We build production lines for precast floor slabs. Each line needs a gantry scanner that checks moulds and inserts on the steel pallets before concrete is poured.

1. Volume: five scanners a year.
2. Two pallets stand still side by side, together 8.4 m wide. Each has a field of 9 m by 4 m to measure, with 0.4 m between the fields. The pallet faces are 750 mm above the floor, and moulds and reinforcement rise up to 300 mm above them.
3. Measure both fields within 2 minutes.
4. Locate edges and inserts to ±3 mm in plan, and heights to ±5 mm.
5. Carry up to 15 kg of measuring cameras, with their mounts, over any point of both fields.
6. Stay within 12.5 m along the pallets, 11 m across and 3.8 m high, moving parts included. Leave 2.0 m clear below everything that moves over the pallets.
7. Weigh no more than 4.5 t.
8. Accept our slab as it is poured: supports up to 4 mm off level either way, and anything set into the slab up to 20 mm out of place.
9. Work from 5 to 35 °C, after setting up at about 20 °C, in cement dust and splashing water. Electrical parts to IP65.
10. Our cabinet feeds the drives at 230 V. The scanner may draw 1,600 W. All cabinet cables must plug in at one place on the structure.
11. One emergency stop must take the force off every drive and shut off any light that could harm eyes.
12. Parts and fabrication should cost under 40,000 euros each, without the cabinet and without tooling made only for this product.

# The design

**What the pallets ask for**

1. **Two cameras, two passes per pallet.** The camera windows hang about 2.36 m above the floor, 1.61 m above the pallet. A 70 degree lens there sees 2 × 1.61 × tan 35° = 2.25 m. On top of a 300 mm mould it sees only 1.83 m, so one camera would need three passes for a 4 m field. Six passes of about 22 s break the 2 minutes. Two cameras 840 mm apart see 2.67 m at that height, and two passes 1.7 m apart then cover 4.37 m.

2. **A bridge that travels, with a carriage across it.** The pallets stand still, so the scanner moves. A fixed row of cameras would save the cross axis, but it cannot bring the 15 kg payload over any point. The bridge travels 9,750 mm: 9 m of scan, plus 0.19 m at each end to reach 440 mm/s at 0.5 m/s², with some to spare. The carriage travels 7,800 mm.

**Holding rails true over a rough slab**

3. **High runways on six columns.** A portal rolling on floor rails would move its legs too and run in spilt concrete. With runways at 2.8 m only about 700 kg moves (estimate, to be weighed).

4. **One steel tube for columns and runways.** Both are 300 × 200 × 5 mm S235. With the columns 4.7 m apart, the heavier bridge end puts 3.8 kN on a runway. Sag is at most PL³/48EI = 3,800 × 4,700³ / (48 × 210,000 × 6.2×10⁷) = 0.6 mm. A 10 mm wall would add about 1.3 t and break the weight limit.

5. **Adjustment at the column heads.** The 500 × 450 mm base plates are welded onto 600 mm square floor plates, which leaves 50 mm or more each way for misplaced plates. Each runway stands on four M16 jacks per column, which can lift it 5 mm or lower it further. Side screws set the gauge. The runway halves meet over the middle column, where each has its own jacks and hold-down bolts.

**A bridge that stays square**

6. **A ladder of two chords.** Two 150 × 100 × 4 mm tubes joined by 11 posts make a bridge 400 mm deep. It weighs about 33 kg/m with I = 9.2×10⁷ mm⁴. A single runway tube weighs 38 kg/m with I = 6.2×10⁷ mm⁴. The ladder also gives the carriage two rail faces 310 mm apart. Its own weight bends it by at least 5WL³/384EI = 3.3 mm, which is constant and can be calibrated out. The carriage adds about 0.5 mm at mid-span.

7. **One fixed end, one floating end.** A 15 °C change alters 9.3 m of steel by 9,300 × 12×10⁻⁶ × 15 = 1.7 mm. Bolted at both ends, the bridge would push the rails apart. The right foot is bolted down; the left slides 2 mm each way on a greased bronze plate, under collared sleeves.

8. **One motor in the middle, with a line shaft.** Two motors need a second drive and more cables, and a fault in one racks the bridge. Here a 750 W servo and a 15:1 right-angle reducer turn a pinion at each end. At rated thrust each side's 4.1 m of 40 × 4 mm tube twists by TL/GJ = 15,800 × 4,100 / (80,000 × 148,000) = 0.0055 rad, or 0.12 mm at the rack. Both sides are equally long, so equal loads twist them alike. Even if one pinion took all the thrust, the tubes would let the two ends part by only 0.23 mm. The racks' teeth face down, so grit does not settle in them.

| Axis | Needed | Available |
|---|---|---|
| Travel | 715 kg with full payload × 0.5 m/s² + 200 N drag allowed = 560 N | 1,490 N rated; 440 mm/s at 2,970 rpm |
| Cross | 55 kg with full payload × 0.5 m/s² + 100 N drag allowed = 130 N | 1,040 N rated; 500 mm/s at 2,250 rpm |

The cross axis uses the same servo to keep one spare. The bridge stands almost over its front guide blocks, so one of them carries most of an end's 3.8 kN; it is rated at 26.5 kN. Each side's couplings see 47 N m at peak thrust, or 95 N m if one pinion takes it all, and are rated at 120 N m.

**Seeing one line at a time**

9. **Cameras that keep their geometry.** Laser and imager sit 290 mm apart in one milled aluminium housing, each on two dowels. The two cameras' views overlap, so one laser is red and the other violet, and each imager looks through a band-pass window for its own colour. Two unevenly spaced dowels let each camera hang only one way round.

**Stops and cables**

10. **Switch first, then rubber.** Travel switches open 20 mm past the range, and the buffers are met at 50 mm. At full speed the bridge brings ½ × 715 × 0.44² = 69 J. The front buffers have 60 mm of stroke before the carriage's mast would touch the front tie, but the cables on the mast are reached after about 44 mm. Stopping within that takes a mean force of 69 / 0.044 = 1.6 kN for the pair. Whether the buffers give it, with the motor's rotor to stop as well, has to be worked out from their maker's curve before release.

11. **Chains outside the scanned space.** Ten cables run in a trough outside the right runway, and nine run from the bridge to the carriage in a second chain. The runway chain is anchored near mid-travel, which keeps it short. All cabinet cables plug into one box on the middle right column, with the emergency stop below it. The stop's two contacts act on a safety relay that takes the torque off both drives and cuts the lasers' separate supply.

**Making five a year within the price**

- Frame and bridge: sawn stock tube and laser-cut plate, welded. Aluminium profile of this stiffness would cost more, and five a year repay no moulds or dies.
- Rail and rack seats: 16 mm flat bars, welded on and milled in line to 10 mm, each with a 3 mm shoulder. Only these and a few joint faces need milling after welding.
- Troughs and trays: 2 mm sheet, laser-cut and bent, with polyethylene glide bars.
- Saddles and pinion shafts: C45, machined.
- Carriage plate, camera housings, lids and mounts: aluminium, mostly milled, all anodised.
- Bought: rails, racks, pinions, servos, reducers, couplings, bearings, chains, buffers, switches and optics.

**Putting it up and looking after it**

1. Weld the columns to the floor plates.
2. Set the runways on their jacks, join the halves and level them.
3. Fit rails, racks, saddles and trough.
4. Lower the bridge onto the saddles' dowels and square it.
5. Fit the line shaft. Tighten the outermost clamp hubs last, with both pinions against their racks.
6. Fit the carriage, camera frame and calibrated cameras.
7. Fit the chains, end ties, connector box and cables. Put up the fence, then test its gates and the stop.

For service, notches in the saddles let a grease gun reach the guide blocks. The cross drive drops out of mesh in its slots, and each camera comes off with two screws and two plugs.

**Check against the brief**

| Need | Verdict |
|---|---|
| 1. Five a year | Met: no moulds or dies, only simple jigs |
| 2. Fields and pallets | Met: 4.37 m covered at mould height; 8.8 m between base plates |
| 3. Two minutes | Met by calculation: 4 × 22.2 s + 15 s of cross moves = about 104 s of 120 s |
| 4. Accuracy | To be tested. One pixel is 2,250 / 2,048 = 1.1 mm across; one image row is about 1.1 × 1,608 / 290 = 6 mm of height. First work out the profile spacing along the travel (440 mm/s over the frame rate) and an error budget with sag and heat |
| 5. Payload | Missed at the fields' outer edges: a camera reaches them, but the payload's centre stops 0.3 m short. 15 kg allowed for; camera weight to be checked. To bring the payload's centre there, each runway must stand 0.3 m further out: 10.0 + 2 × 0.3 = 10.6 m across, with a longer bridge whose sag, float and weight must be worked out again |
| 6. Space | Met: about 11.2 × 10.0 × 3.37 m; 2.34 m clear below the cameras |
| 7. Weight | Met on an estimate of 3.5 to 3.8 t; to be weighed |
| 8. Slab | Met: 5 mm up, more down; 50 mm sideways |
| 9. Hall | Temperature met only if the left dowel and sleeves stay within 0.3 mm of the middle of their slot and holes over the whole travel: 1.7 of 2 mm used. Unless the runways can be set that parallel, slot and holes must be made longer. Bought electrics outside the cameras are IP65 or better; camera sealing to be tested |
| 10. Supply | Met: 560 N × 0.44 m/s / 0.88 + 24 V × 5 A = 400 W before motor and drive losses, of 1,600 W; the axes move in turn, each on a 750 W motor; one connector box |
| 11. Emergency stop | Provided; to be tested |
| 12. Price | Not costed; stock tube and one travel motor serve it, but parts and fabrication must be priced against the 40,000 euros before the design is released |

Weak spots:

- The 100 mW lasers are class 3B and their 75 degree fans spill past the pallets onto the floor, so nobody may stand on or near a pallet while they are armed. A fence round both pallets, with interlocked gates, guarded pallet openings and the emergency stop within reach from outside, must cut the lasers' supply and both drives' torque through the safety relay; its screening of direct and reflected light, floor space and cost have to be worked out.
- The left pinion's end screw clears the runway wall by 2.7 mm, and by 1.0 mm in the hottest hall. The carriage pinion's screw clears the bridge's posts by 2.7 mm too. Runways and bridge are only straightened to 3 mm, so they may touch. All three pinions need a countersunk screw instead, flush in the 5 mm washer, which frees 3.3 mm.
- The carriage's encoder cable passes 7.5 mm below the front tie. A clip to hold it down there has still to be added.
- The long rows of seats must be milled in line over a whole runway.

Neither the fence nor the wider-set runways are in the model that follows. Both hold up its release. The runways can stay where they are only if a camera, and not the payload's centre, has to reach the fields' outer edges. Is that enough for you?

design.py (build123d, millimetres) builds the pieces and their assembly, and ends with product, the parts list, where each made piece names the folder of its shop programs. Its other words: bodies: what moves as one, the first standing still; joins: how the copies of a body hold; joints: a tree, each at 0 in the pose drawn; flexible: thin and springy; couples: gears, screws, belts and cables; cables: drawn only; order: each copy with the way it comes from, and how far; show: about six seconds of the product at work; yearly: how many are made in a year; spec: the ratings, loads, sizes and flows of such a product; drives: what moves each axis; tools: tool points with their payload; unit: two parts of one bought reducer or screw. Part 1 of 5:

FILE: design.py
"""Gantry scanner for precast floor slabs: a bridge on two runways, and a carriage with two line-laser cameras.

x runs along the bridge, y along the runways. The origin is on the floor, midway between the middle columns.
"""

import math

from build123d import *


# ---------------------------------------------------------------- axes
SPAN = 9300  # runway centres
COLUMN_PITCH = 4700
RUNWAY_LENGTH = 11000
BRIDGE_Y = -4705
CARRIAGE_X = 3775
TRAVEL_RANGE = (-350, 9400)
CROSS_RANGE = (-3900 - CARRIAGE_X, 3900 - CARRIAGE_X)

# ---------------------------------------------------------------- stock tubes: width, height, wall, corner radius
BEAM = (200, 300, 5, 12)  # columns and runways
CHORD = (100, 150, 4, 8)  # bridge and ties
FRAME = (50, 50, 2, 4)  # camera frame
STRUT = (40, 40, 2, 4)  # its uprights and braces
TOW = (30, 30, 2, 4)
BRACKET = (25, 25)  # solid, so that the trough is screwed to it
VENT = 6  # lets the air out of closed weldments

# ---------------------------------------------------------------- standard fasteners
CLEAR = {3: 3.4, 4: 4.5, 5: 5.5, 6: 6.6, 8: 9, 10: 11, 12: 13.5}  # ISO 273, medium
PITCH = {3: 0.5, 4: 0.7, 5: 0.8, 6: 1, 8: 1.25, 10: 1.5, 12: 1.75, 14: 2, 16: 2}
COUNTERBORE = {5: (10, 5.5), 6: (11, 6.5), 8: (15, 9)}  # diameter, depth
CAP_HEAD = {3: (5.5, 2.5), 4: (7, 3), 5: (8.5, 4), 6: (10, 5), 8: (13, 6)}  # ISO 4762: diameter, key
BUTTON_HEAD = {4: (7.6, 2.2, 2.5), 5: (9.5, 2.75, 3), 6: (10.5, 3.3, 4)}  # ISO 7380: diameter, height, key
HEXAGON = {4: (7, 2.8, 3.2), 5: (8, 3.5, 4.7), 6: (10, 4, 5.2), 8: (13, 5.3, 6.8), 10: (16, 6.4, 8.4), 12: (18, 7.5, 10.8), 14: (21, 8.8, 12.8), 16: (24, 10, 14.8)}  # across flats, ISO 4017 head, ISO 4032 nut
LOCK_NUT = {4: (6.6, 5), 5: (7.5, 6.2), 6: (9.4, 7)}  # ISO 10511: collar, height
WASHER = {4: (4.3, 9, 0.8), 5: (5.3, 10, 1), 6: (6.4, 12, 1.6), 10: (10.5, 20, 2), 14: (15, 28, 2.5)}  # ISO 7089
LARGE_WASHER = (17, 45, 6)  # DIN 6340, M16
TOOTHED_WASHER = (5.3, 10, 0.6)  # DIN 6797 A, M5; its teeth are left off
RING, RING_SLEEVE = (5.3, 9.5, 1), (6.7, 8.3, 13.5, 2.8)  # M5 cable lug: hole, outside, thickness; its sleeve: diameter, start, length, height; in one with it
GLAND = {16: (19, 23), 20: (24, 27)}  # M16 and M20 x 1.5: across flats, height
GLAND_BORE, GLAND_THREAD_L, GLAND_TAP = 7.2, 8, 10  # its seal closes on the cable
COUNTERSINK = 2.24  # ISO 10642 head, in diameters
KEY = (6, 32, 3.5, 2.8)  # DIN 6885 A: width, length, depth in the shaft, depth in the hub
KEY_INSET = 4  # from the shaft's end
DOWEL, CAMERA_DOWEL, OPTICS_DOWEL = (12, 30), (5, 12), (3, 10)  # ISO 2338
DOWEL_FIT, DOWEL_SLOT = 0.02, 2  # so much tight in one piece and free in the other; a slot is so much longer than its pin
LEAD_IN = 1
FIXTURE_HOLE = 13  # takes the sunk screw that holds a plate while it is faced

# ---------------------------------------------------------------- columns
FLOOR_PLATE = (600, 600, 10)  # cast into the slab; its anchors are left off
BASE_PLATE = (500, 450, 20)
CAP_PLATE = (310, 720, 20)
GUSSET_T, GUSSET_H = 12, 290
BASE_GUSSET = (140, 25, 30)  # reach, land at the top, toe
CAP_GUSSET = (185, 12, 15)
BASE_GUSSET_Y, CAP_GUSSET_X = 100, 50
RUNWAY_Z = 2510  # underside
PAD = (300, 720, 20)
LEVEL_GAP = 30  # between cap plate and pad
HEAD_SCREW_X, HOLD_Y, JACK_Y = 125, 310, 200  # hold-down bolts and levelling jacks, M16
HOLD_HOLE = 24  # leaves room to shift the runway
CAP_VENT = 30
LUG = (70, 82, 15)
LUG_Y, LUG_SCREW_APART, LUG_FOOT = 255, 40, 18
LUG_TAP_DEPTH = 20
BASE_TOP = FLOOR_PLATE[2] + BASE_PLATE[2]
CAP_Z = RUNWAY_Z - PAD[2] - LEVEL_GAP - CAP_PLATE[2]
COLUMN_H = CAP_Z - BASE_TOP
LUG_JACK = LUG_FOOT + LEVEL_GAP + (CAP_PLATE[2] + PAD[2]) / 2

# ---------------------------------------------------------------- runways
RUNWAY_TOP = RUNWAY_Z + BEAM[1]
FLANGE_T, FLANGE_W, FLANGE_INNER_H = 18, 290, 195  # as faced; the inner wing is low, so that the pinion passes
FLANGE_HOLES = [(122, 55), (122, 160), (122, 265), (-122, 55), (-122, 160)]
FLANGE_DOWELS = [(122, 212), (-122, 108)]
END_CAP_T, END_CAP_INSET = 5, 3
RUNWAY_HALF = RUNWAY_LENGTH / 2 - FLANGE_T - END_CAP_T
LIFT_HOLE, LIFT_PITCH, LIFT_COUNT = 50, 1400, 3
HALF_PAD_FROM = 25  # from the splice

# profile rails: width, height, waist, screw, hole, counterbore, its depth
RAIL_25 = (23, 22, 16.6, 6, 7, 11, 9)
RAIL_20 = (20, 17.5, 14.6, 5, 6, 9.5, 8.5)
RAIL_PITCH = 60
NIPPLE = (6, 10)  # for grease, on the outer end of each block
# their blocks: height, gap, width, body, flange, length, steel length, holes along, holes across, thread, its depth
BLOCK_25 = (36, 5.5, 70, 47, 14, 84, 58, 45, 57, 8, 14)
BLOCK_20 = (30, 4.6, 44, 44, 8, 92.2, 65.2, 50, 32, 5, 6)
# The middle length of each runway's rail bridges the splice, and no two joints lie opposite each other
RUNWAY_RAIL, RUNWAY_END_RAIL = 62 * RAIL_PITCH, 52 * RAIL_PITCH
RUNWAY_RAIL_FROM = RUNWAY_RAIL + RUNWAY_END_RAIL / 2
BRIDGE_RAIL = 70 * RAIL_PITCH

# helical racks and pinions, module 2
MODULE, TEETH, PRESSURE_ANGLE = 2, 20, 20
TOOTH_PITCH = 20 / 3  # along the rack
HELIX = math.acos(math.pi * MODULE / TOOTH_PITCH)  # 19.53 degrees
PITCH_R = TEETH * TOOTH_PITCH / (2 * math.pi)
BACKLASH = 0.12
RACK_W, RACK_H, RACK_LENGTH, RACK_HOLE_PITCH, RACK_HOLE_UP, RACK_SINK = 24, 24, 1000, 125, 9, 7
RUNWAY_RACK_END, BRIDGE_RACK_END = 750, 250  # the last length of each run is cut
RUNWAY_RACKS, BRIDGE_RACKS = 10, 8
RUNWAY_RACK_FROM = 5380
BRIDGE_RACK_FROM = (BRIDGE_RACKS * RACK_LENGTH + BRIDGE_RACK_END) / 2
RUNWAY_RACK_RUN = RUNWAY_RACKS * RACK_LENGTH + RUNWAY_RACK_END
RUNWAY_RACK_TOP = RUNWAY_TOP - BEAM[3]
PINION_HUB = (36, 16)
PINION_L = RACK_W + PINION_HUB[1]
PINION_GAP = 1  # from the rack's seated face
PINION_WASHER, PINION_TAP = (CLEAR[6], 28, 5), 16  # an M6 end screw clamps each pinion to its shaft's shoulder
PINION_BELOW = RACK_H - MODULE + PITCH_R  # from the rack's back to the pinion's axis

# Seats of rails and racks. Each weldment is straightened to 3 mm and stress-relieved; its seats are then milled in line, each with a shoulder to push the rail or rack against.
# A seat is a row of pads, as the mill takes 640 at a time
SEAT_T, SHOULDER, SEAT_BAR = 10, 3, 16  # as milled, the shoulder over it, and the bar as welded on
RACK_SEAT_GAP = 20
# a pad: length, pitch and thread of its holes; from their line: its near edge, its shoulder, its far edge
RAIL_SEAT = (8 * RAIL_PITCH, RAIL_PITCH, RAIL_25[3], -25, RAIL_25[0] / 2, 25)
CROSS_RAIL_SEAT = (7 * RAIL_PITCH, RAIL_PITCH, RAIL_20[3], -20, RAIL_20[0] / 2, 20)
RACK_SEAT = (4 * RACK_HOLE_PITCH - RACK_SEAT_GAP, RACK_HOLE_PITCH, 6, -9, RACK_HOLE_UP, 16)  # its near edge clears the pinion's teeth
RACK_END_SEAT = (RACK_SEAT[0] - RACK_HOLE_PITCH, *RACK_SEAT[1:])
RUNWAY_RACK_X = SPAN / 2 - BEAM[0] / 2 - SEAT_T  # its seated face

# ---------------------------------------------------------------- ties and buffers
TIE_Y, TIE_LENGTH, TIE_Z = 5375, 9440, 2990  # TIE_Z: underside
TUBE_CAP_T, TUBE_CAP_INSET = 4, 2
TIE_HALF = TIE_LENGTH / 2 - TUBE_CAP_T  # butt-welded from two lengths, as the saw takes 6 m
TIE_SEAT = (200, 220, 12)
TIE_FOOT_T = 8
TIE_BOLTS, TIE_SLOT = (152, 150), 10  # the slots take 5 either way in the tie's length, so that it leaves the gauge as set
TIE_SEAT_Y = RUNWAY_LENGTH / 2 - TIE_SEAT[1] / 2
TIE_POST_Z = RUNWAY_TOP + TIE_SEAT[2] + TIE_FOOT_T
BUFFER_PLATE = (136, 120, 10)
BUFFER_BOLTS = (116, 96)
BUFFER_D, BUFFER_L, BUFFER_FLANGE_T, BUFFER_Z = 100, 100, 5, 2928

# ---------------------------------------------------------------- bridge (y from its middle plane)
SADDLE = (200, 575, 20)
SADDLE_FRONT = -115
SADDLE_BLOCK_Y = (-65, 410)
SADDLE_NOTCH = 12  # radius, for the grease gun at each block's nipple
SADDLE_Z = RUNWAY_TOP + SEAT_T + BLOCK_25[0]
FOOT = (200, 230, 12)  # both soles are faced in one set-up, with the bridge carried at its ends, so that they lie level under its sag
FOOT_NOTCH = (80, 40)  # for the buffer
FOOT_BOLTS, FOOT_BOLT_HOLE = (140, 190), 13  # the holes leave room to square the bridge
FOOT_DOWEL = (0, 95)  # one in each saddle: the bridge is squared about the right one
# The right foot is bolted down. The left one floats along the bridge, on a bronze plate and under four collared sleeves
FLOAT, SLIDE_T, SLIDE_PLAY = 2, 1.5, 0.4  # each way; the plate, and the play of its holes
FOOT_SLEEVE, SLEEVE_COLLAR = (16, FOOT[2] + 0.05), (28, 4)  # diameter and length of each
SLEEVE_LEAD_IN = 0.3
STRIKER = (120, 10, 170)  # angle: legs, thickness, width
STRIKER_Y = 440  # its face, which meets the rear buffer 50 past the range
STRIKE_PAD = (100, 80, 5)  # meets the front buffer 50 past the range, and leaves it 60 of stroke
STRIKER_BOLTS = [(-60, -75), (60, -75)]  # from that face
UPPER_Z = SADDLE_Z + SADDLE[2] + FOOT[2]  # underside of the upper chord
POST_H, POST_PITCH, POSTS = 200, 885, 11
LOWER_Z = UPPER_Z - POST_H - CHORD[0]
BRIDGE_TOP = UPPER_Z + CHORD[0]
FACE = CHORD[1] / 2  # the front face lies at -FACE
END_POST_X = POST_PITCH * (POSTS - 1) / 2
UPPER_HALF = SPAN / 2 + FOOT[0] / 2  # each chord is butt-welded from two lengths
LOWER_HALF = END_POST_X + CHORD[0] / 2
KNEE = (60, 10, 8)  # legs, lands, thickness
KNEE_Y = 55
UPPER_RAIL_Z, LOWER_RAIL_Z = UPPER_Z + 70, LOWER_Z + 60
BRIDGE_RACK_TOP = UPPER_RAIL_Z - 35
STOP = (90, 58, 40)  # polyurethane block at each end of the rack
STOP_X, STOP_SCREWS, STOP_ABOVE = 4180, 50, 19
STOP_SEAT = (100, 30, SEAT_T)
STOP_PLATE_T = 8  # its bonded steel back, which the screws clamp
CAM = (120, 24, 30, 12)  # length, height, ramp, thickness
CAM_X = 4052  # where its ramp begins

# ---------------------------------------------------------------- travel drive: one motor and a line shaft
SHAFT_Y = 185
SHAFT_Z = RUNWAY_RACK_TOP - PINION_BELOW
SHAFT_D, SHAFT_PLAY, SHAFT_INSET = 20, 0.02, 0.5  # shaft ends lie just inside their hubs
SHAFT_TUBE = (40, 4)  # precision tube, ground to h8 as sold
SHAFT_FILLET = 1  # at the pinion's shoulder
# Disc couplings with clamp hubs. The hubs on the pinion shafts are tightened last, with the bridge square and both pinions against their racks
COUPLING = (98, 10, 68, 40, 82)  # flange, its thickness, hub, length, bolt circle
COUPLING_SLIT, COUPLING_SCREW_AT = 1.5, (27, 8, 26)  # from the axis, head above the slit, from the flange's face
DISC, DISC_GAP, DISC_BUSH = (66, 2), 10, 12  # the pack's bore and thickness, between the flanges, its bushes; its leaves are drawn as one
COUPLING_X = (118, 1690, 4240)  # middles
SHAFT_END = RUNWAY_RACK_X - PINION_GAP
INNER_TUBE, OUTER_TUBE = (far - near - DISC_GAP - 2 * SHAFT_INSET for near, far in zip(COUPLING_X, COUPLING_X[1:]))
PINION_SHAFT = SHAFT_END - COUPLING_X[2] - DISC_GAP / 2 - 2 * SHAFT_INSET
BEARING_POST, BEARING_OUT = 2 * POST_PITCH, 30  # the bearing lies outside the post's middle
END_BEARINGS = (40, -100)  # two carry each pinion shaft, from the end post's middle
STAND_T = 15
BEARING_PLATE = (120, 190)
END_BEARING_PLATE = (200, 190)
REDUCER_PLATE = (170, 160)
# pillow block UCP208
PILLOW_H, PILLOW_TOP, PILLOW_BODY = 49.2, 98, 35
PILLOW_FOOT = (184, 54, 18)
PILLOW_BOLTS, PILLOW_SLOT = 137, (21, 17)
PILLOW_SEAT, PILLOW_OUTER_W = 80, 21
PILLOW_INNER = (51.8, 49.2, 19)  # outside, length, middle to the short end
PILLOW_GRUB, PILLOW_GRUB_TURNS = 22.2, (30, 150)  # from the middle
# right-angle planetary reducer
ANGLE_BOX = (96, 100, 100)
ANGLE_FOOT = (160, 130, 12)
ANGLE_BOLTS = (134, 100)
ANGLE_DROP = 150  # from the output's axis to the motor's face
ANGLE_WHEEL = (70, 20)
TRAVEL_RATIO = 15
BEARING_STUB = SHAFT_Y - PILLOW_H - STAND_T - FACE
REDUCER_STUB = SHAFT_Y - ANGLE_BOX[1] / 2 - STAND_T - FACE

# ---------------------------------------------------------------- servo motor, 80 frame, 750 W
SERVO_W, SERVO_L, SERVO_FLANGE, SERVO_NOTCH = 80, 112, 8, 15
SERVO_PILOT, SERVO_CIRCLE = (70, 3), 90
SERVO_SHAFT = (19, 35)
SERVO_MAGNETS = (42, 64)
ENCODER = (66, 24)
SERVO_SOCKETS = (28, 96)  # power and encoder, behind the face
SERVO_SOCKET = (15, 6)
SERVO_PLUG, SERVO_PLUG_SCREWS = (32, 22, 16), 23
SERVO_TORQUE, SERVO_PEAK = 2.39, 7.16  # N m
# planetary reducer of the carriage
REDUCER_D, REDUCER_L, ADAPTER_L = 84, 100, 38
REDUCER_PILOT, REDUCER_CIRCLE = (55, 3), 70
CARRIER, REDUCER_COLLAR = (58, 30), 25
INPUT_HUB, SUN_D = (48, 36), 12
HUB_SLIT, HUB_SCREW_AT = (1.5, 26), (14.5, 6, 18)  # width, length; from the axis, head above the slit, from the motor's face
CROSS_RATIO = 10
RUN = 0.1  # play inside bought units

# ---------------------------------------------------------------- carriage (x from its middle)
PLATE = (340, 384, 12)
PLATE_Y = -FACE - SEAT_T - BLOCK_20[0]  # its rear face
PLATE_FRONT = PLATE_Y - PLATE[2]
PLATE_Z = (UPPER_RAIL_Z + LOWER_RAIL_Z) / 2
PLATE_BLOCK_X = 125
CROSS_Z = BRIDGE_RACK_TOP - PINION_BELOW
PINION_WINDOW, MESH_DROP = 62, 6  # the drive drops out of mesh by this much
MOTOR_PLATE = (96, 136, 12)
MOTOR_PLATE_SCREWS = (68, 106)
REDUCER_SHAFT = -FACE - SEAT_T - PINION_GAP - SHAFT_INSET - PLATE_FRONT + MOTOR_PLATE[2]
JACK_BLOCK = (80, 20, 15)
JACK_BLOCK_Z, JACK_SCREWS = CROSS_Z - 90, 58
MAST = (90, 8, 12)  # width, thickness, bend radius
MAST_FOOT, MAST_SCREW_X, MAST_SCREW_Z = 2952, 30, (2963, 2984)
UPRIGHT_X, UPRIGHT_TOP = 95, 2865
STRIP = (90, 245, 8)
STRIP_Z, STRIP_SCREW_X, STRIP_PITCH, STRIP_FIRST = 2615, 33, 25, 2650
STRIP_HOLES, STRIP_BOLTED = 5, 3  # two spare holes raise the cameras by 25 or 50; the limit switches then go down their slots
FRAME_W, FRAME_D, FRAME_Z = 890, 425, 2456
FRAME_TOP = FRAME_Z + FRAME[1]
UPRIGHT_Y = PLATE_FRONT - STRIP[2] - STRUT[0] / 2
FRAME_REAR = UPRIGHT_Y + FRAME[0] / 2
FRAME_FRONT = FRAME_REAR - FRAME_D
FRONT_BRACE = (300, 40)  # rise of its upper face, slope
SIDE_BRACE = (325, 45)
UPRIGHT_CAP_T, BAR_CAP_T = 4, 3
CAMERA_X = FRAME_W / 2 - FRAME[0] / 2
CROSS_BAR = FRAME_D - 2 * FRAME[0]
CAMERA_PAD = (CROSS_BAR, FRAME[0], 8)  # between the long bars
CAMERA_Z = FRAME_Z - 2  # the pads stand proud, to be faced

# ---------------------------------------------------------------- limit switches
SWITCH = (40, 28, 76)
SWITCH_HEAD = (28, 22)
SWITCH_SCREWS = [(-14, 62), (14, 62)]  # above the gland's end of the body
PLUNGER, ROLLER_D = (8, 44), 12
LEVER, LEVER_ROLLER = (50, 12, 3, 36), (18, 10, 48)  # length, width, thickness, height over the seat; diameter, width, height
CROSS_SWITCH_X, CROSS_SWITCH_Y, CROSS_SWITCH_Z = 145, -61, 2418  # middle of its gland's end
SWITCH_PLATE = (44, 82, 6)  # its leg behind the switch
SWITCH_ARM, SWITCH_SET = 38, 3  # depth of its arm; how far the switch can be set each way to its cam
TRAVEL_SWITCH_IN, TRAVEL_SWITCH_TOP = 115, 2918  # on the trough's inner wall, from the end of a length
TRIP_REACH, TRIP_GAP = 66, 3  # a plate on the bridge's foot tips their levers: its reach, and its gap to them at the ends of the range
CLIP, CLIP_Z = (19, 19, 9), 2790  # for their leads

# ---------------------------------------------------------------- cable ways
SHEET_T, SHEET_R = 2, 2
TROUGH = (158, 100)
TROUGH_X, TROUGH_Z = SPAN / 2 + 290, 2772
TROUGH_LENGTH, TROUGHS, TROUGH_END = 1440, 7, 660  # lengths as the brake takes them
TROUGH_PITCH, TROUGH_WINDOW, TROUGH_BOLTS = 480, (420, 44), 90
BRACKET_Y, BRACKET_LEG, BRACKET_ARM = -5320, 145, 245  # along their axes, from the mitre
TROUGH_FROM = BRACKET_Y - BRACKET[0] / 2
TRAY = (130, 110)
TRAY_Y, TRAY_LENGTH, TRAYS, TRAY_PITCH = -8, 1470, 3, 490  # TRAYS: on each side of the middle
TRAY_SCREWS = (30, 70)  # from each end
LINK = (100, 20, 3)
LINK_SCREW, LINK_BELOW = 30, 15
P_CLIP = (16, 12, 1.4, 16, 22)  # for the travel motor's two cables: bore, width, band, from the bore's axis to the screw and to the end
P_CLIP_FIRST, P_CLIP_PITCH, P_CLIP_Z = 270, 294, 66  # their studs in the rear wall of each right tray
DROP_CLIP_X = 180  # one more on the lower chord, beside the motor
LOOM_CLAMP, LOOM_WINDOW, LOOM_CLAMP_X, LOOM_CLAMP_SCREWS = (16, 128, 20), (96, 10), 4665, 114  # where the cables come off the tow arm
GLIDE_W, GLIDE_SCREW_BELOW, GLIDE_SLOT = 20, 13, 22  # slots, as polyethylene grows with heat
RUNWAY_GLIDE, BRIDGE_GLIDE = 11 * TROUGH_PITCH, 9 * TRAY_PITCH
# energy chains: outer width, height, bend radius, link pitch
CHAIN_PLAY = 5  # in its channel, whose walls are smooth inside
RUNWAY_CHAIN = (TROUGH[0] - 2 * SHEET_T - CHAIN_PLAY, 60, 75, 67)
BRIDGE_CHAIN = (TRAY[0] - 2 * SHEET_T - CHAIN_PLAY, 35, 100, 50)
CHAIN_BAND, CHAIN_BAR, CHAIN_INSET, CHAIN_END_T = 12, 4, 4.5, 4
RUNWAY_CHAIN_FROM, RUNWAY_CHAIN_LOW = 300, 300
BRIDGE_CHAIN_LOW = 330
RUNWAY_CHAIN_END, BRIDGE_CHAIN_END = 55, 90  # end brackets
CHAIN_CLAMP = (8, 5, 10)  # two bars in each, which hold the cables: width, thickness, gap; their rubber jaws are left off
CHAIN_RAMP, CHAIN_LEVEL = 1000, 120
TOW_Y, TOW_RISE, TOW_Z, TOW_TIP = -55, 100, 3035, SPAN / 2 + 360
TOW_PLATE = (140, 135, 6)
TOW_KNEE = UPPER_HALF + TUBE_CAP_T + TOW_RISE
TOW_PLATE_TOP = TOW_Z - TOW[1] / 2
TOW_PLATE_Y = TOW_Y - TOW[0] / 2 + TOW_PLATE[1] / 2
TOW_CHAIN_Y = 10  # where the chain ends
MAST_TOP = BRIDGE_TOP + SHEET_T + BRIDGE_CHAIN[1] + 2 * BRIDGE_CHAIN[2] + 2  # underside of its arm
MAST_REACH = TRAY_Y + BRIDGE_CHAIN[0] / 2 - PLATE_FRONT
MAST_CHAIN_SCREWS = 60
SENSOR_BOX = (120, 66, 40)
SENSOR_BOX_X, SENSOR_BOX_Z, SENSOR_BOX_SCREWS = 4275, 3062, 100
CONDUIT_D, CONDUIT_Y = 42, 40
CONDUIT_FITTING, CONDUIT_NUT = (56, 35, 50, 10), (60, 6)  # body, its length, thread M50 x 1.5, its length; across flats, height
CONDUIT_BORE, CONDUIT_SEAL = CONDUIT_D + 1, (1.8, 14)  # a rubber insert shuts each end round the cables: its oversize, its length
EARTH_BAR, EARTH_BAR_X, EARTH_APART = (30, 10, 8), 4540, 15  # on the bridge
MAST_EARTH_Z, PAD_EARTH, EARTH_GLAND_X = 3185, (55, -225), 32  # earth screws of carriage and frame
MAST_TIE, MAST_TIE_Z = (MAST[0], MAST[1] + 10), (3050, 3140)  # what a cable tie goes round
BRACE_TIE, BRACE_TIE_AT = (STRUT[0], 49), (200, 330)
BOX_PAD = (160, 540, 8)  # behind the middle right column
BOX_PAD_Z = 1350
BOX, BOX_FRONT = (160, 360, 120, 3), 6  # connector box, and the wall that takes its sockets
BOX_UP, BOX_SCREWS, BOX_INLET = 80, (130, 320), (60, 30)
TERMINALS, TERMINALS_Y = (96, 30, 50), -130  # for switches, stop button and earth only
PORT_X, PORT_FIRST, PORT_PITCH = 28, 50, 45  # the sockets stand in two rows
M23_SOCKET = (25, 1.5, 30, 18, 15)  # thread, its pitch, flange, its thickness, tail
LEAD_GLAND = (42, 92)  # on its top, for the travel switches
STOP_BOX = (68, 53)  # emergency stop
STOP_BOX_UP, STOP_BOX_SCREWS, STOP_ENTRY = -220, (40, 54), 13.5

# ---------------------------------------------------------------- camera (x back from its front face, y down from its top, z from its closed side)
CAMERA_L, CAMERA_H, CAMERA_WAIST, CAMERA_HEEL, CAMERA_TAIL = 420, 112, 88, 96, 80
CAMERA_NOSE, CAMERA_BLEND, IMAGER_TILT = 12, 15, 11
CAMERA_STEPS = (300, 320, 380)  # where the heel begins, lies flat and ends
HOUSING_D, LID_T = 52, 3
HOUSING_WALL, HOUSING_FLOOR, POCKET_R = 10, 9, 7
RIM = 3.5  # from the edge to the lid's screws, which stand outside the seal
CORD, GROOVE, GROOVE_IN, GROOVE_R = 2, (2.5, 1.6), 6, 9  # O-ring, squeezed by a fifth: groove's width and depth, its outer edge, its corners
CAMERA_W = HOUSING_D + LID_T
CAMERA_SCREWS, CAMERA_TAP, LOBE = (110, 310), 12, (24, 19)
CAMERA_PINS, PIN_HOLE = (70, 335), 6.5  # unevenly placed, so that a camera seats one way only; depth of a blind dowel hole
CAMERA_SLOPE_END = CAMERA_NOSE + (CAMERA_H - CAMERA_WAIST) / math.tan(math.radians(IMAGER_TILT))
OPTICS_Z = 29.5
IMAGER_X, LASER_X = 62, 352
IMAGER_Y = CAMERA_H - (IMAGER_X - CAMERA_NOSE) * math.tan(math.radians(IMAGER_TILT))
WINDOW_D, WINDOW_T, WINDOW_LEDGE, WINDOW_PLAY = 38, 2, 3, 0.2  # passes the laser's 75 degrees and the lens's 70
LENS = (30, 34, 11)  # diameter, length, behind the window's face
C_MOUNT = (25.4, 4, 0.794)
IMAGER = (29, 30)
IMAGER_SCREWS = [(-10, -8), (10, -8), (0, 5)]
IMAGER_BRACKET = (64, 30, OPTICS_Z - IMAGER[0] / 2 - HOUSING_FLOOR)  # its base
IMAGER_WALL = 5  # takes the imager's foot, so that the sensor's long rows lie along the laser line
IMAGER_BRACKET_SCREWS, IMAGER_PIN_Y = 52, 9
IMAGER_BACK = LENS[2] + LENS[1] + IMAGER[1] / 2  # from the window's face to the imager's middle
LASER = (16, 50, 32)  # diameter, length, its top
LASER_MOUNT = (40, 20, 35)
LASER_MOUNT_Y, LASER_MOUNT_SCREWS, LASER_PIN_Y = 58, 28, 6
LASER_FLAT = (1, 16)  # for the set screw, square to the line: depth, length
BOARD, BOARD_RADIUS = (96, 56, 1.6), 2
BOARD_AT, BOARD_SCREWS, BOARD_HOLE, STANDOFF = (240, 44), (88, 48), 3.2, (8, 5, 5.5)
BOARD_PLUGS = {"supply": (-40, -2), "processor": (-22, 21), "lamp": (-22, -21), "laser": (40, 0)}  # middles of its sockets
PROCESSOR = (66, 50, 4, 10)  # base, and the can on it
PROCESSOR_AT, PROCESSOR_SCREWS = (152, 46), (58, 42)
FLOOR_TAP, LID_TAP = 7, 9
SOCKET_Y, SOCKET_Z, LAMP_Y = 84, (17.5, 41), 66
SOCKET = (16, 1.5, 20, 4, 15)  # M12 panel socket: thread, its pitch, flange, its thickness, tail
PLUG = (15, 30, 8)  # M12 plug: grip, length, thread's length
LAMP = (8, 1, 11, 12)  # thread, its pitch, bezel, tail
BREATHER_AT = (105, 76)

DOWN_FROM = (Align.CENTER, Align.CENTER, Align.MAX)
UP_FROM = (Align.CENTER, Align.CENTER, Align.MIN)
SIDES = (1, -1)


# ================================================================ patterns and sketches
def at(origin, z=(0, 0, 1), x=None):
    """A place: where the piece's origin lies, and where its z and x point."""
    return Location(Plane(origin, x_dir=x, z_dir=z))


def corners(apart, middle=(0, 0)):
    return [(middle[0] + i * apart[0] / 2, middle[1] + j * apart[1] / 2) for i in SIDES for j in SIDES]


def on_circle(d):
    return corners((d / math.sqrt(2),) * 2)


def row(length, pitch, count=None):
    """Places at an even pitch, centred on a length."""
    count = count or round(length / pitch)
    return [(length - (count - 1) * pitch) / 2 + k * pitch for k in range(count)]


def stock_section(stock, plane=Plane.XY):
    w, h, *hollow = stock
    with BuildSketch(plane) as section:
        if hollow:
            wall, r = hollow
            RectangleRounded(w, h, r)
            RectangleRounded(w - 2 * wall, h - 2 * wall, r - wall, mode=Mode.SUBTRACT)
        else:
            Rectangle(w, h)
    return section.sketch


def sawn_bar(stock, length, start=0, end=0):
    """A tube or bar along z. Its ends cross the axis at 0 and at length, and rise toward +x by their mitres."""
    over = stock[0] if start or end else 0
    with BuildPart() as bar:
        extrude(stock_section(stock, Plane.XY.offset(-over)), amount=length + 2 * over)
        if over:
            split(bisect_by=Plane.XY.rotated((0, -start, 0)))
            split(bisect_by=Plane(Pos(0, 0, length) * Rot(0, -end, 0)), keep=Keep.BOTTOM)
    return bar.part


def plain_plate(size, radius=0, holes=(), d=0):
    """A plate on z = 0, with one size of holes."""
    with BuildPart() as plate:
        with BuildSketch():
            RectangleRounded(size[0], size[1], radius) if radius else Rectangle(size[0], size[1])
            if holes:
                with Locations(*holes):
                    Circle(d / 2, mode=Mode.SUBTRACT)
        extrude(amount=size[2])
    return plate.part


def gusset(reach, height, land, toe, thickness):
    with BuildPart() as plate:
        with BuildSketch():
            Polygon((0, 0), (reach, 0), (reach, toe), (land, height), (0, height), align=None)
        extrude(amount=thickness)
    return plate.part


def seat(pad):
    """A pad along x from 0, with its holes on y = 0 and its shoulder toward +y."""
    length, pitch, thread, near, shoulder, far = pad
    with BuildPart() as bar:
        with BuildSketch(Plane.YZ):
            Polygon((near, 0), (far, 0), (far, SEAT_T + SHOULDER), (shoulder, SEAT_T + SHOULDER), (shoulder, SEAT_T), (near, SEAT_T), align=None)
        extrude(amount=length)
        with Locations(*[(x, 0, SEAT_T) for x in row(length, pitch)]):
            Hole(thread / 2, SEAT_T)
    return bar.part


def dowel_slot(dowel, spot, longer=DOWEL_SLOT):
    """The sketch of a slot along x, in which a dowel is free."""
    with BuildSketch() as slot:
        with Locations(spot):
            SlotCenterToCenter(longer, dowel[0] + DOWEL_FIT)
    return slot.sketch


# ================================================================ columns
HOLD_HOLES = corners((2 * HEAD_SCREW_X, 2 * HOLD_Y))
JACK_HOLES = corners((2 * HEAD_SCREW_X, 2 * JACK_Y))
LUG_SCREW_Y = [s * LUG_Y + k * LUG_SCREW_APART / 2 for s in SIDES for k in SIDES]
LUG_HOLES = [(s * LUG_SCREW_APART / 2, LUG_FOOT) for s in SIDES]


def make_floor_plate():
    return plain_plate(FLOOR_PLATE)


def make_base_plate():
    return plain_plate(BASE_PLATE, 5)


def make_column():
    return sawn_bar(BEAM, COLUMN_H)


def make_base_gusset():
    return gusset(BASE_GUSSET[0], GUSSET_H, *BASE_GUSSET[1:], GUSSET_T)


def make_cap_gusset():
    return gusset(CAP_GUSSET[0], GUSSET_H, *CAP_GUSSET[1:], GUSSET_T)


def make_cap_plate():
    w, length, t = CAP_PLATE
    with BuildPart() as plate:
        with BuildSketch():
            RectangleRounded(w, length, 5)
            Circle(CAP_VENT / 2, mode=Mode.SUBTRACT)
            with Locations(*HOLD_HOLES):
                Circle(HOLD_HOLE / 2, mode=Mode.SUBTRACT)
            with Locations(*JACK_HOLES):
                Circle(16 / 2, mode=Mode.SUBTRACT)  # M16
        extrude(amount=t)
        with Locations(*[at((s * w / 2, y, t / 2), (s, 0, 0)) for s in SIDES for y in LUG_SCREW_Y]):
            Hole(8 / 2, LUG_TAP_DEPTH)  # M8, for the lugs
    return plate.part


def make_jack_lug():
    with BuildPart() as lug:
        with BuildSketch():
            RectangleRounded(LUG[0], LUG[1], 3, align=(Align.CENTER, Align.MIN))
            with Locations(*LUG_HOLES):
                Circle(CLEAR[8] / 2, mode=Mode.SUBTRACT)
            with Locations((0, LUG_JACK)):
                Circle(10 / 2, mode=Mode.SUBTRACT)  # M10
        extrude(amount=LUG[2])
    return lug.part


BOX_PAD_HOLES = [(x, y, 6) for x, y in corners(BOX_SCREWS, (0, BOX_UP))] + [(x, y, 4) for x, y in corners(STOP_BOX_SCREWS, (0, STOP_BOX_UP))] + [(*PAD_EARTH, 5)]


def make_box_pad():
    with BuildPart() as pad:
        with BuildSketch():
            RectangleRounded(BOX_PAD[0], BOX_PAD[1], 5)
            for x, y, thread in BOX_PAD_HOLES:
                with Locations((x, y)):
                    Circle(thread / 2, mode=Mode.SUBTRACT)
        extrude(amount=BOX_PAD[2])
    return pad.part


# ================================================================ runways
LIFT_HOLES = [k * LIFT_PITCH - FLANGE_T for k in range(1, LIFT_COUNT + 1)]
HALF_PAD = (PAD[0], PAD[1] / 2 - HALF_PAD_FROM, PAD[2])
HALF_PAD_Y = HALF_PAD_FROM + HALF_PAD[1] / 2
HALF_PAD_HOLES = [(s * HEAD_SCREW_X, HOLD_Y - HALF_PAD_Y) for s in SIDES]


def make_runway():
    with BuildPart() as tube:
        extrude(stock_section(BEAM), amount=RUNWAY_HALF)
        with Locations(*[at((-BEAM[0] / 2, 0, z), (-1, 0, 0)) for z in LIFT_HOLES]):
            Hole(LIFT_HOLE / 2, 2 * BEAM[2])  # lifting holes in the inner wall
    return tube.part


def make_runway_cap():
    return plain_plate((BEAM[0] - 2 * END_CAP_INSET, BEAM[1] - 2 * END_CAP_INSET, END_CAP_T), BEAM[3] - END_CAP_INSET)


def flange_plate(dowel_hole):
    """The two halves of a runway are faced, bolted and dowelled together before their seats are milled."""
    wing, tube = FLANGE_W / 2, BEAM[0] / 2
    with BuildPart() as flange:
        with BuildSketch():
            Polygon((-wing, 0), (wing, 0), (wing, BEAM[1]), (-tube, BEAM[1]), (-tube, FLANGE_INNER_H), (-wing, FLANGE_INNER_H), align=None)
            with Locations(*FLANGE_HOLES):
                Circle(CLEAR[12] / 2, mode=Mode.SUBTRACT)
            with Locations(*FLANGE_DOWELS):
                Circle(dowel_hole / 2, mode=Mode.SUBTRACT)
        extrude(amount=FLANGE_T)
    return flange.part


def make_splice_flange():
    """Its joint face is up."""
    return flange_plate(DOWEL[0] - DOWEL_FIT)


def make_mating_flange():
    """Its joint face is down."""
    return flange_plate(DOWEL[0] + DOWEL_FIT)


def make_runway_pad():
    return plain_plate(PAD, 5, HOLD_HOLES, 16)


def make_half_pad():
    return plain_plate(HALF_PAD, 5, HALF_PAD_HOLES, 16)


def make_rail_seat():
    return seat(RAIL_SEAT)


def make_rack_seat():
    return seat(RACK_SEAT)


def make_rack_end_seat():
    return seat(RACK_END_SEAT)


# ================================================================ ties
TIE_VENT_AT = SPAN / 2  # over the post


def make_tie_seat():
    return plain_plate(TIE_SEAT, 5, corners(TIE_BOLTS), 10)


def make_tie_foot():
    with BuildPart() as foot:
        with BuildSketch():
            RectangleRounded(TIE_SEAT[0], TIE_SEAT[1], 5)
            with Locations(*corners(TIE_BOLTS)):
                SlotCenterToCenter(TIE_SLOT, CLEAR[10], mode=Mode.SUBTRACT)
            Circle(CAP_VENT / 2, mode=Mode.SUBTRACT)
        extrude(amount=TIE_FOOT_T)
    return foot.part


def make_tie_post():
    return sawn_bar(CHORD, TIE_Z - TIE_POST_Z)


def make_tie():
    with BuildPart() as tube:
        extrude(stock_section(CHORD), amount=TIE_HALF)
        with Locations(at((-CHORD[0] / 2, 0, TIE_VENT_AT), (-1, 0, 0))):
            Hole(VENT / 2, 2 * CHORD[2])
    return tube.part


def make_tube_cap():
    return plain_plate((CHORD[0] - 2 * TUBE_CAP_INSET, CHORD[1] - 2 * TUBE_CAP_INSET, TUBE_CAP_T), CHORD[3] - TUBE_CAP_INSET)


def make_buffer_plate():
    return plain_plate(BUFFER_PLATE, 5, corners(BUFFER_BOLTS), 8)


# ================================================================ bridge
TRAY_FLOOR_X = [x for end in TRAY_SCREWS for x in (end, TRAY_LENGTH - end)]
CHORD_TAPS = sorted(k * TRAY_LENGTH + x for k in range(TRAYS) for x in TRAY_FLOOR_X)
CHORD_VENTS = [max(k * POST_PITCH, 20) for k in range(POSTS // 2 + 1)]  # over each post
LOOM_CLAMP_HOLES = [(0, s * LOOM_CLAMP_SCREWS / 2) for s in SIDES]
BRIDGE_RACK_HOLE_Z = BRIDGE_RACK_TOP - RACK_HOLE_UP
STOP_HOLES = [(s * STOP_SCREWS / 2, 0) for s in SIDES]
FOOT_HOLES = corners(FOOT_BOLTS)
SADDLE_MIDDLE = SADDLE_FRONT + SADDLE[1] / 2
SADDLE_ENDS = [(0, SADDLE_FRONT), (0, SADDLE_FRONT + SADDLE[1])]
SADDLE_SINKS = [hole for y in SADDLE_BLOCK_Y for hole in corners((BLOCK_25[8], BLOCK_25[7]), (0, y))]
SADDLE_TAPS = FOOT_HOLES + [(x, STRIKER_Y + y) for x, y in STRIKER_BOLTS]
BEARING_TAPS = [(BEARING_OUT, s * PILLOW_BOLTS / 2) for s in SIDES]
END_BEARING_MIDDLE = sum(END_BEARINGS) / 2
END_BEARING_TAPS = corners((END_BEARINGS[0] - END_BEARINGS[1], PILLOW_BOLTS))
END_BEARING_VENTS = [(0, s * 55) for s in SIDES]  # into its stub


def make_upper_chord():
    with BuildPart() as tube:
        extrude(stock_section(CHORD), amount=UPPER_HALF)
        with Locations(*[at((CHORD[0] / 2, 0, z), (1, 0, 0)) for z in CHORD_TAPS]):
            Hole(4 / 2, 2 * CHORD[2])  # M4, for the trays
        with Locations(*[at((CHORD[0] / 2, y, LOOM_CLAMP_X), (1, 0, 0)) for _, y in LOOM_CLAMP_HOLES]):
            Hole(4 / 2, 2 * CHORD[2])  # M4, for the clamp on the right length
        with Locations(*[at((-CHORD[0] / 2, 0, z), (-1, 0, 0)) for z in CHORD_VENTS]):
            Hole(VENT / 2, 2 * CHORD[2])
    return tube.part


def make_lower_chord():
    with BuildPart() as tube:
        extrude(stock_section(CHORD), amount=LOWER_HALF)
        with Locations(at((CHORD[0] / 2, 0, END_POST_X), (1, 0, 0))):
            Hole(VENT / 2, 2 * CHORD[2])
        with Locations(at((0, -FACE, DROP_CLIP_X), (0, -1, 0))):
            Hole(5 / 2, 2 * CHORD[2])  # M5, for the clip behind the right length
    return tube.part


def make_bridge_post():
    return sawn_bar(CHORD, POST_H)


def make_knee():
    return gusset(KNEE[0], KNEE[0], KNEE[1], KNEE[1], KNEE[2])


def make_cross_rail_seat():
    return seat(CROSS_RAIL_SEAT)


def make_stop_seat():
    return plain_plate(STOP_SEAT, 0, STOP_HOLES, 6)


def foot_outline(bolt_hole):
    with BuildSketch() as outline:
        Rectangle(FOOT[0], FOOT[1])
        with Locations((0, -FOOT[1] / 2)):
            Rectangle(FOOT_NOTCH[0], 2 * FOOT_NOTCH[1], mode=Mode.SUBTRACT)
        fillet(outline.vertices(), 6)
        with Locations(*FOOT_HOLES):
            Circle(bolt_hole / 2, mode=Mode.SUBTRACT)
    return outline.sketch


def make_bridge_foot():
    with BuildPart() as foot:
        extrude(foot_outline(FOOT_BOLT_HOLE), amount=FOOT[2])
        with Locations(at((*FOOT_DOWEL, 0), (0, 0, -1))):
            CounterSinkHole((DOWEL[0] + DOWEL_FIT) / 2, DOWEL[0] / 2 + LEAD_IN, counter_sink_angle=90)
    return foot.part


def make_floating_foot():
    with BuildPart() as foot:
        extrude(foot_outline(FOOT_SLEEVE[0] + 2 * FLOAT), amount=FOOT[2] - SLIDE_T)
        extrude(dowel_slot(DOWEL, FOOT_DOWEL, 2 * FLOAT), amount=FOOT[2], mode=Mode.SUBTRACT)
    return foot.part


def make_slide_plate():
    with BuildPart() as plate:
        extrude(foot_outline(FOOT_SLEEVE[0] + SLIDE_PLAY), amount=SLIDE_T)
        with Locations((*FOOT_DOWEL, SLIDE_T)):
            Hole((DOWEL[0] + SLIDE_PLAY) / 2)
    return plate.part


def make_foot_sleeve():
    with BuildPart() as sleeve:
        Cylinder(FOOT_SLEEVE[0] / 2, FOOT_SLEEVE[1], align=UP_FROM)
        chamfer(sleeve.edges().group_by(Axis.Z)[0], SLEEVE_LEAD_IN)
        with Locations((0, 0, FOOT_SLEEVE[1])):
            Cylinder(SLEEVE_COLLAR[0] / 2, SLEEVE_COLLAR[1], align=UP_FROM)
        Hole(CLEAR[10] / 2)
    return sleeve.part


def make_saddle():
    with BuildPart() as saddle:
        with Locations((0, SADDLE_MIDDLE)):
            Box(*SADDLE, align=UP_FROM)
        with Locations((0, 0, SADDLE[2])):
            with Locations(*SADDLE_SINKS):
                CounterBoreHole(CLEAR[8] / 2, COUNTERBORE[8][0] / 2, COUNTERBORE[8][1])
            with Locations(*SADDLE_TAPS):
                Hole(10 / 2)  # M10
            with Locations(FOOT_DOWEL):
                Hole((DOWEL[0] - DOWEL_FIT) / 2)
            with Locations(*SADDLE_ENDS):
                Hole(SADDLE_NOTCH)
    return saddle.part


def make_striker():
    leg, t, width = STRIKER
    with BuildPart() as angle:
        with BuildSketch(Plane.YZ):
            Polygon((0, 0), (leg, 0), (leg, t), (t, t), (t, leg), (0, leg), align=None)
        extrude(amount=width / 2, both=True)
        with Locations(*[(x, -y, t) for x, y in STRIKER_BOLTS]):
            Hole(CLEAR[10] / 2, t)
    return angle.part


def make_trip_cam():
    length, height, ramp, t = CAM
    with BuildPart() as cam:
        with BuildSketch():
            Polygon((0, 0), (length, 0), (length, height), (ramp, height), (0, height / 2), align=None)
        extrude(amount=t)
    return cam.part


def make_strike_pad():
    return plain_plate(STRIKE_PAD, 5)


TRAVEL_SWITCH_Y = (TROUGH_FROM + TRAVEL_SWITCH_IN, TROUGH_FROM + TROUGHS * TROUGH_LENGTH - TRAVEL_SWITCH_IN)
TRIP_ENDS = [y + s * (LEVER_ROLLER[0] / 2 + TRIP_GAP) - BRIDGE_Y - end for s, y, end in zip(SIDES, TRAVEL_SWITCH_Y, TRAVEL_RANGE)]
TRIP_PLATE = (TRIP_REACH, TRIP_ENDS[1] - TRIP_ENDS[0], FOOT[2])
EARTH_TAPS = [(s * EARTH_APART / 2, 0) for s in SIDES]


def make_trip_plate():
    return plain_plate(TRIP_PLATE, 3)


def make_earth_bar():
    return plain_plate(EARTH_BAR, 0, EARTH_TAPS, 5)


def make_bearing_stub():
    return sawn_bar(CHORD, BEARING_STUB)


def make_reducer_stub():
    return sawn_bar(CHORD, REDUCER_STUB)


def make_bearing_plate():
    return plain_plate((*BEARING_PLATE, STAND_T), 5, BEARING_TAPS, 14)


def make_end_bearing_plate():
    with BuildPart() as plate:
        add(plain_plate((*END_BEARING_PLATE, STAND_T), 5, END_BEARING_TAPS, 14))
        with Locations(*[(x, y, STAND_T) for x, y in END_BEARING_VENTS]):
            Hole(FIXTURE_HOLE / 2)
    return plate.part


def make_reducer_plate():
    with BuildPart() as plate:
        with BuildSketch():
            RectangleRounded(*REDUCER_PLATE, 5)
            with Locations(*corners(ANGLE_BOLTS)):
                Circle(8 / 2, mode=Mode.SUBTRACT)  # M8
            Circle(CAP_VENT / 2, mode=Mode.SUBTRACT)
        extrude(amount=STAND_T)
    return plate.part


# ================================================================ line shaft
SHAFT_R = (SHAFT_D - SHAFT_PLAY) / 2
BEARING_R = (SHAFT_TUBE[0] - SHAFT_PLAY) / 2
PINION_SEAT = PINION_L - SHAFT_INSET
KEY_FLOOR = SHAFT_D / 2 - KEY[2]


def keyway(end, way):
    """The sketch of a closed keyway on the +x side of a shaft along z, whose end lies at z = end and which goes on toward way."""
    with BuildSketch(Plane((KEY_FLOOR, 0, end + way * (KEY_INSET + KEY[1] / 2)), x_dir=(0, 0, 1), z_dir=(1, 0, 0))) as slot:
        SlotOverall(KEY[1], KEY[0])
    return slot.sketch

def make_pinion_shaft():
    """The pinion's end lies at z = 0."""
    with BuildPart() as shaft:
        with BuildSketch(Plane.XZ) as half:
            Polygon((0, 0), (SHAFT_R, 0), (SHAFT_R, PINION_SEAT), (BEARING_R, PINION_SEAT), (BEARING_R, PINION_SHAFT), (0, PINION_SHAFT), align=None)
            fillet(half.vertices().sort_by_distance((SHAFT_R, PINION_SEAT))[0], SHAFT_FILLET)
            chamfer([half.vertices().sort_by_distance(corner)[0] for corner in ((SHAFT_R, 0), (BEARING_R, PINION_SEAT), (BEARING_R, PINION_SHAFT))], LEAD_IN)
        revolve(axis=Axis.Z)
        extrude(keyway(0, 1), amount=KEY[0], mode=Mode.SUBTRACT)
        with Locations(at((0, 0, 0), (0, 0, -1))):
            Hole(6 / 2, PINION_TAP)  # M6
    return shaft.part


def make_pinion_washer():
    return make_washer(PINION_WASHER)


def round_tube(d, wall, length):
    with BuildPart() as tube:
        with BuildSketch():
            Circle(d / 2)
            Circle(d / 2 - wall, mode=Mode.SUBTRACT)
        extrude(amount=length)
    return tube.part


def make_inner_shaft():
    return round_tube(*SHAFT_TUBE, INNER_TUBE)


def make_outer_shaft():
    return round_tube(*SHAFT_TUBE, OUTER_TUBE)


# ================================================================ cable ways
TROUGH_GLIDE_Z = SHEET_T + RUNWAY_CHAIN[1] - GLIDE_SCREW_BELOW
TRAY_GLIDE_Z = SHEET_T + BRIDGE_CHAIN[1] - GLIDE_SCREW_BELOW
P_CLIP_X = range(P_CLIP_FIRST, TRAY_LENGTH, P_CLIP_PITCH)
FEED_TROUGH = int((RUNWAY_CHAIN_FROM - TROUGH_FROM) // TROUGH_LENGTH)  # the length in which the chain is anchored
RUNWAY_CHAIN_HOLES = [(RUNWAY_CHAIN_END / 2, s * TROUGH_BOLTS / 2) for s in SIDES]
BRACKET_X = (SPAN + BEAM[0] + BRACKET[0]) / 2
ARM_HOLES, ARM_TAP = [TROUGH_X - BRACKET_X + s * TROUGH_BOLTS / 2 for s in SIDES], 14
TOW_PLATE_TAPS = [(y, TOW_CHAIN_Y + x - TOW_PLATE_Y) for x, y in RUNWAY_CHAIN_HOLES]


def trough_cuts(length, feed=False, switches=False):
    """Holes of the floor (x, y, d), its windows (x), and holes of the walls (x, z, d, length of a slot, walls); flush studs are pressed into the round ones."""
    floor, bays = [(BRACKET[0] / 2, s * TROUGH_BOLTS / 2, CLEAR[6]) for s in SIDES], row(length, TROUGH_PITCH)
    walls = [(x, TROUGH_GLIDE_Z, CLEAR[6], GLIDE_SLOT, SIDES) for x in bays] + [(x, TROUGH[1] - LINK_BELOW, 5, 0, SIDES) for x in (LINK_SCREW, length - LINK_SCREW)]
    if feed:
        start = TROUGH_FROM + FEED_TROUGH * TROUGH_LENGTH
        floor += [(RUNWAY_CHAIN_FROM - start + x, y, CLEAR[6]) for x, y in RUNWAY_CHAIN_HOLES] + [(CONDUIT_Y - start, 0, CONDUIT_FITTING[2] + 0.5)]
    if switches:
        walls += [(middle + x, TRAVEL_SWITCH_TOP - TROUGH_Z - y, 4, 0, (1,)) for middle in (TRAVEL_SWITCH_IN, length - TRAVEL_SWITCH_IN) for x, y in SWITCH_SCREWS]
    return floor, bays[:-1] if feed else bays, walls


def tray_cuts(glide=False, box=False):
    walls = [(x, TRAY[1] - LINK_BELOW, 5, 0, SIDES) for x in (LINK_SCREW, TRAY_LENGTH - LINK_SCREW)]
    if glide:
        walls += [(x, TRAY_GLIDE_Z, CLEAR[6], GLIDE_SLOT, SIDES) for x in row(TRAY_LENGTH, TRAY_PITCH)] + [(x, P_CLIP_Z, 5, 0, (1,)) for x in P_CLIP_X]
    if box:
        walls += [(SENSOR_BOX_X - (TRAYS - 1) * TRAY_LENGTH + s * SENSOR_BOX_SCREWS / 2, SENSOR_BOX_Z - BRIDGE_TOP, CLEAR[5], 0, (-1,)) for s in SIDES]
    return [(x, -TRAY_Y, CLEAR[4]) for x in TRAY_FLOOR_X], [], walls


def channel(size, length, floor, windows, walls):
    """A bent channel along x from 0, open upward."""
    w, h = size
    with BuildPart() as sheet:
        with BuildSketch(Plane.YZ):
            RectangleRounded(w, 2 * h, SHEET_R + SHEET_T, align=(Align.CENTER, Align.MIN))
            with Locations((0, h)):
                RectangleRounded(w - 2 * SHEET_T, 2 * h - 2 * SHEET_T, SHEET_R, mode=Mode.SUBTRACT)
                Rectangle(w, h, align=(Align.CENTER, Align.MIN), mode=Mode.SUBTRACT)
        extrude(amount=length)
        with BuildSketch():
            for x, y, d in floor:
                with Locations((x, y)):
                    Circle(d / 2)
            for x in windows:
                with Locations((x, 0)):
                    RectangleRounded(*TROUGH_WINDOW, 5)
        extrude(amount=SHEET_T, mode=Mode.SUBTRACT)
        for side in SIDES:
            with BuildSketch(Plane.XZ.offset(-side * w / 2)):
                for x, z, d, slot, sides in walls:
                    if side in sides:
                        with Locations((x, z)):
                            SlotOverall(slot, d) if slot else Circle(d / 2)
            extrude(amount=side * SHEET_T, mode=Mode.SUBTRACT)
    return sheet.part


def make_trough():
    return channel(TROUGH, TROUGH_LENGTH, *trough_cuts(TROUGH_LENGTH, switches=True))


def make_feed_trough():
    return channel(TROUGH, TROUGH_LENGTH, *trough_cuts(TROUGH_LENGTH, feed=True))


def make_end_trough():
    return channel(TROUGH, TROUGH_END, *trough_cuts(TROUGH_END))


def make_plain_tray():
    return channel(TRAY, TRAY_LENGTH, *tray_cuts())


def make_glide_tray():
    return channel(TRAY, TRAY_LENGTH, *tray_cuts(glide=True))


def make_end_tray():
    return channel(TRAY, TRAY_LENGTH, *tray_cuts(glide=True, box=True))


def make_tray_link():
    return plain_plate(LINK, 3, [(s * LINK_SCREW, 0) for s in SIDES], CLEAR[5])


def glide_holes(length, pitch, chain):
    return [(x, (chain[1] - SHEET_R) / 2 - GLIDE_SCREW_BELOW, GLIDE_W) for x in row(length, pitch)]


def glide_bar(length, pitch, chain):
    """Along x from 0; the face toward the channel's middle is up."""
    with BuildPart() as bar:
        Box(length, chain[1] - SHEET_R, GLIDE_W, align=(Align.MIN, Align.CENTER, Align.MIN))
        with Locations(*glide_holes(length, pitch, chain)):
            CounterSinkHole(CLEAR[6] / 2, 6 * COUNTERSINK / 2, GLIDE_W, 90)
    return bar.part


def make_runway_glide():
    return glide_bar(RUNWAY_GLIDE, TROUGH_PITCH, RUNWAY_CHAIN)


def make_bridge_glide():
    return glide_bar(BRIDGE_GLIDE, TRAY_PITCH, BRIDGE_CHAIN)


def make_bracket_leg():
    return sawn_bar(BRACKET, BRACKET_LEG, end=-45)


def make_bracket_arm():
    with BuildPart() as arm:
        add(sawn_bar(BRACKET, BRACKET_ARM, start=-45))
        with Locations(*[at((BRACKET[0] / 2, 0, z), (1, 0, 0)) for z in ARM_HOLES]):
            Hole(6 / 2, ARM_TAP)  # M6
    return arm.part


TOW_STRUT = (TOW_RISE * math.sqrt(2), 45, 22.5)  # length and mitres
TOW_BAR = (TOW_TIP - TOW_KNEE, -22.5, 0)


def make_tow_strut():
    return sawn_bar(TOW, *TOW_STRUT)


def make_tow_bar():
    return sawn_bar(TOW, *TOW_BAR)


def make_tow_plate():
    return plain_plate(TOW_PLATE, 5, TOW_PLATE_TAPS, 6)


# ================================================================ carriage
def on_plate(x, z):
    return (x, z - PLATE_Z)


PLATE_SINKS = [hole for s in SIDES for z in (UPPER_RAIL_Z, LOWER_RAIL_Z) for hole in corners(BLOCK_20[7:9], on_plate(s * PLATE_BLOCK_X, z))]
STRIP_ROWS = [STRIP_FIRST + k * STRIP_PITCH for k in range(STRIP_HOLES)]
STRIP_TAPS = [on_plate(s * UPRIGHT_X + k * STRIP_SCREW_X, z) for s in SIDES for k in SIDES for z in STRIP_ROWS[-STRIP_BOLTED:]]
MOTOR_PLATE_TAPS = corners(MOTOR_PLATE_SCREWS, on_plate(0, CROSS_Z))
JACK_TAPS = [on_plate(s * JACK_SCREWS / 2, JACK_BLOCK_Z) for s in SIDES]
MAST_TAPS = [on_plate(s * MAST_SCREW_X, z) for s in SIDES for z in MAST_SCREW_Z]
PLATE_TAPS = STRIP_TAPS + MOTOR_PLATE_TAPS + JACK_TAPS + MAST_TAPS
PLATE_WINDOW_AT = on_plate(0, CROSS_Z - MESH_DROP / 2)
MOTOR_SLOTS = corners(MOTOR_PLATE_SCREWS, (0, MESH_DROP / 2 - 1))
STRIP_CLEAR = [(k * STRIP_SCREW_X, z - STRIP_Z - STRIP[1] / 2) for k in SIDES for z in STRIP_ROWS]
JACK_ABOVE = MOTOR_PLATE[2] / 2  # the jack screw meets the motor plate's edge


def make_carriage_plate():
    with BuildPart() as plate:
        with BuildSketch():
            RectangleRounded(PLATE[0], PLATE[1], 5)
        extrude(amount=PLATE[2])
        with Locations((0, 0, PLATE[2])):
            with Locations(*PLATE_SINKS):
                CounterBoreHole(CLEAR[5] / 2, COUNTERBORE[5][0] / 2, COUNTERBORE[5][1])
            with Locations(*PLATE_TAPS):
                Hole(6 / 2)  # M6
            with Locations(PLATE_WINDOW_AT):
                Hole(PINION_WINDOW / 2)
    return plate.part


def make_motor_plate():
    """Its face toward the carriage plate is up."""
    with BuildPart() as plate:
        with BuildSketch():
            RectangleRounded(MOTOR_PLATE[0], MOTOR_PLATE[1], 5)
            Circle(REDUCER_PILOT[0] / 2, mode=Mode.SUBTRACT)  # H7, for the reducer's pilot
            with Locations(*MOTOR_SLOTS):
                SlotCenterToCenter(MESH_DROP, CLEAR[6], rotation=90, mode=Mode.SUBTRACT)
        extrude(amount=MOTOR_PLATE[2])
        with Locations(*[(x, y, MOTOR_PLATE[2]) for x, y in on_circle(REDUCER_CIRCLE)]):
            CounterBoreHole(CLEAR[6] / 2, COUNTERBORE[6][0] / 2, COUNTERBORE[6][1])
    return plate.part


def make_jack_block():
    with BuildPart() as block:
        Box(*JACK_BLOCK, align=UP_FROM)
        with Locations(*[(s * JACK_SCREWS / 2, 0, JACK_BLOCK[2]) for s in SIDES]):
            Hole(CLEAR[6] / 2)
        with Locations(at((0, JACK_BLOCK[1] / 2, JACK_ABOVE + 1), (0, 1, 0))):
            Hole(6 / 2)  # M6
    return block.part
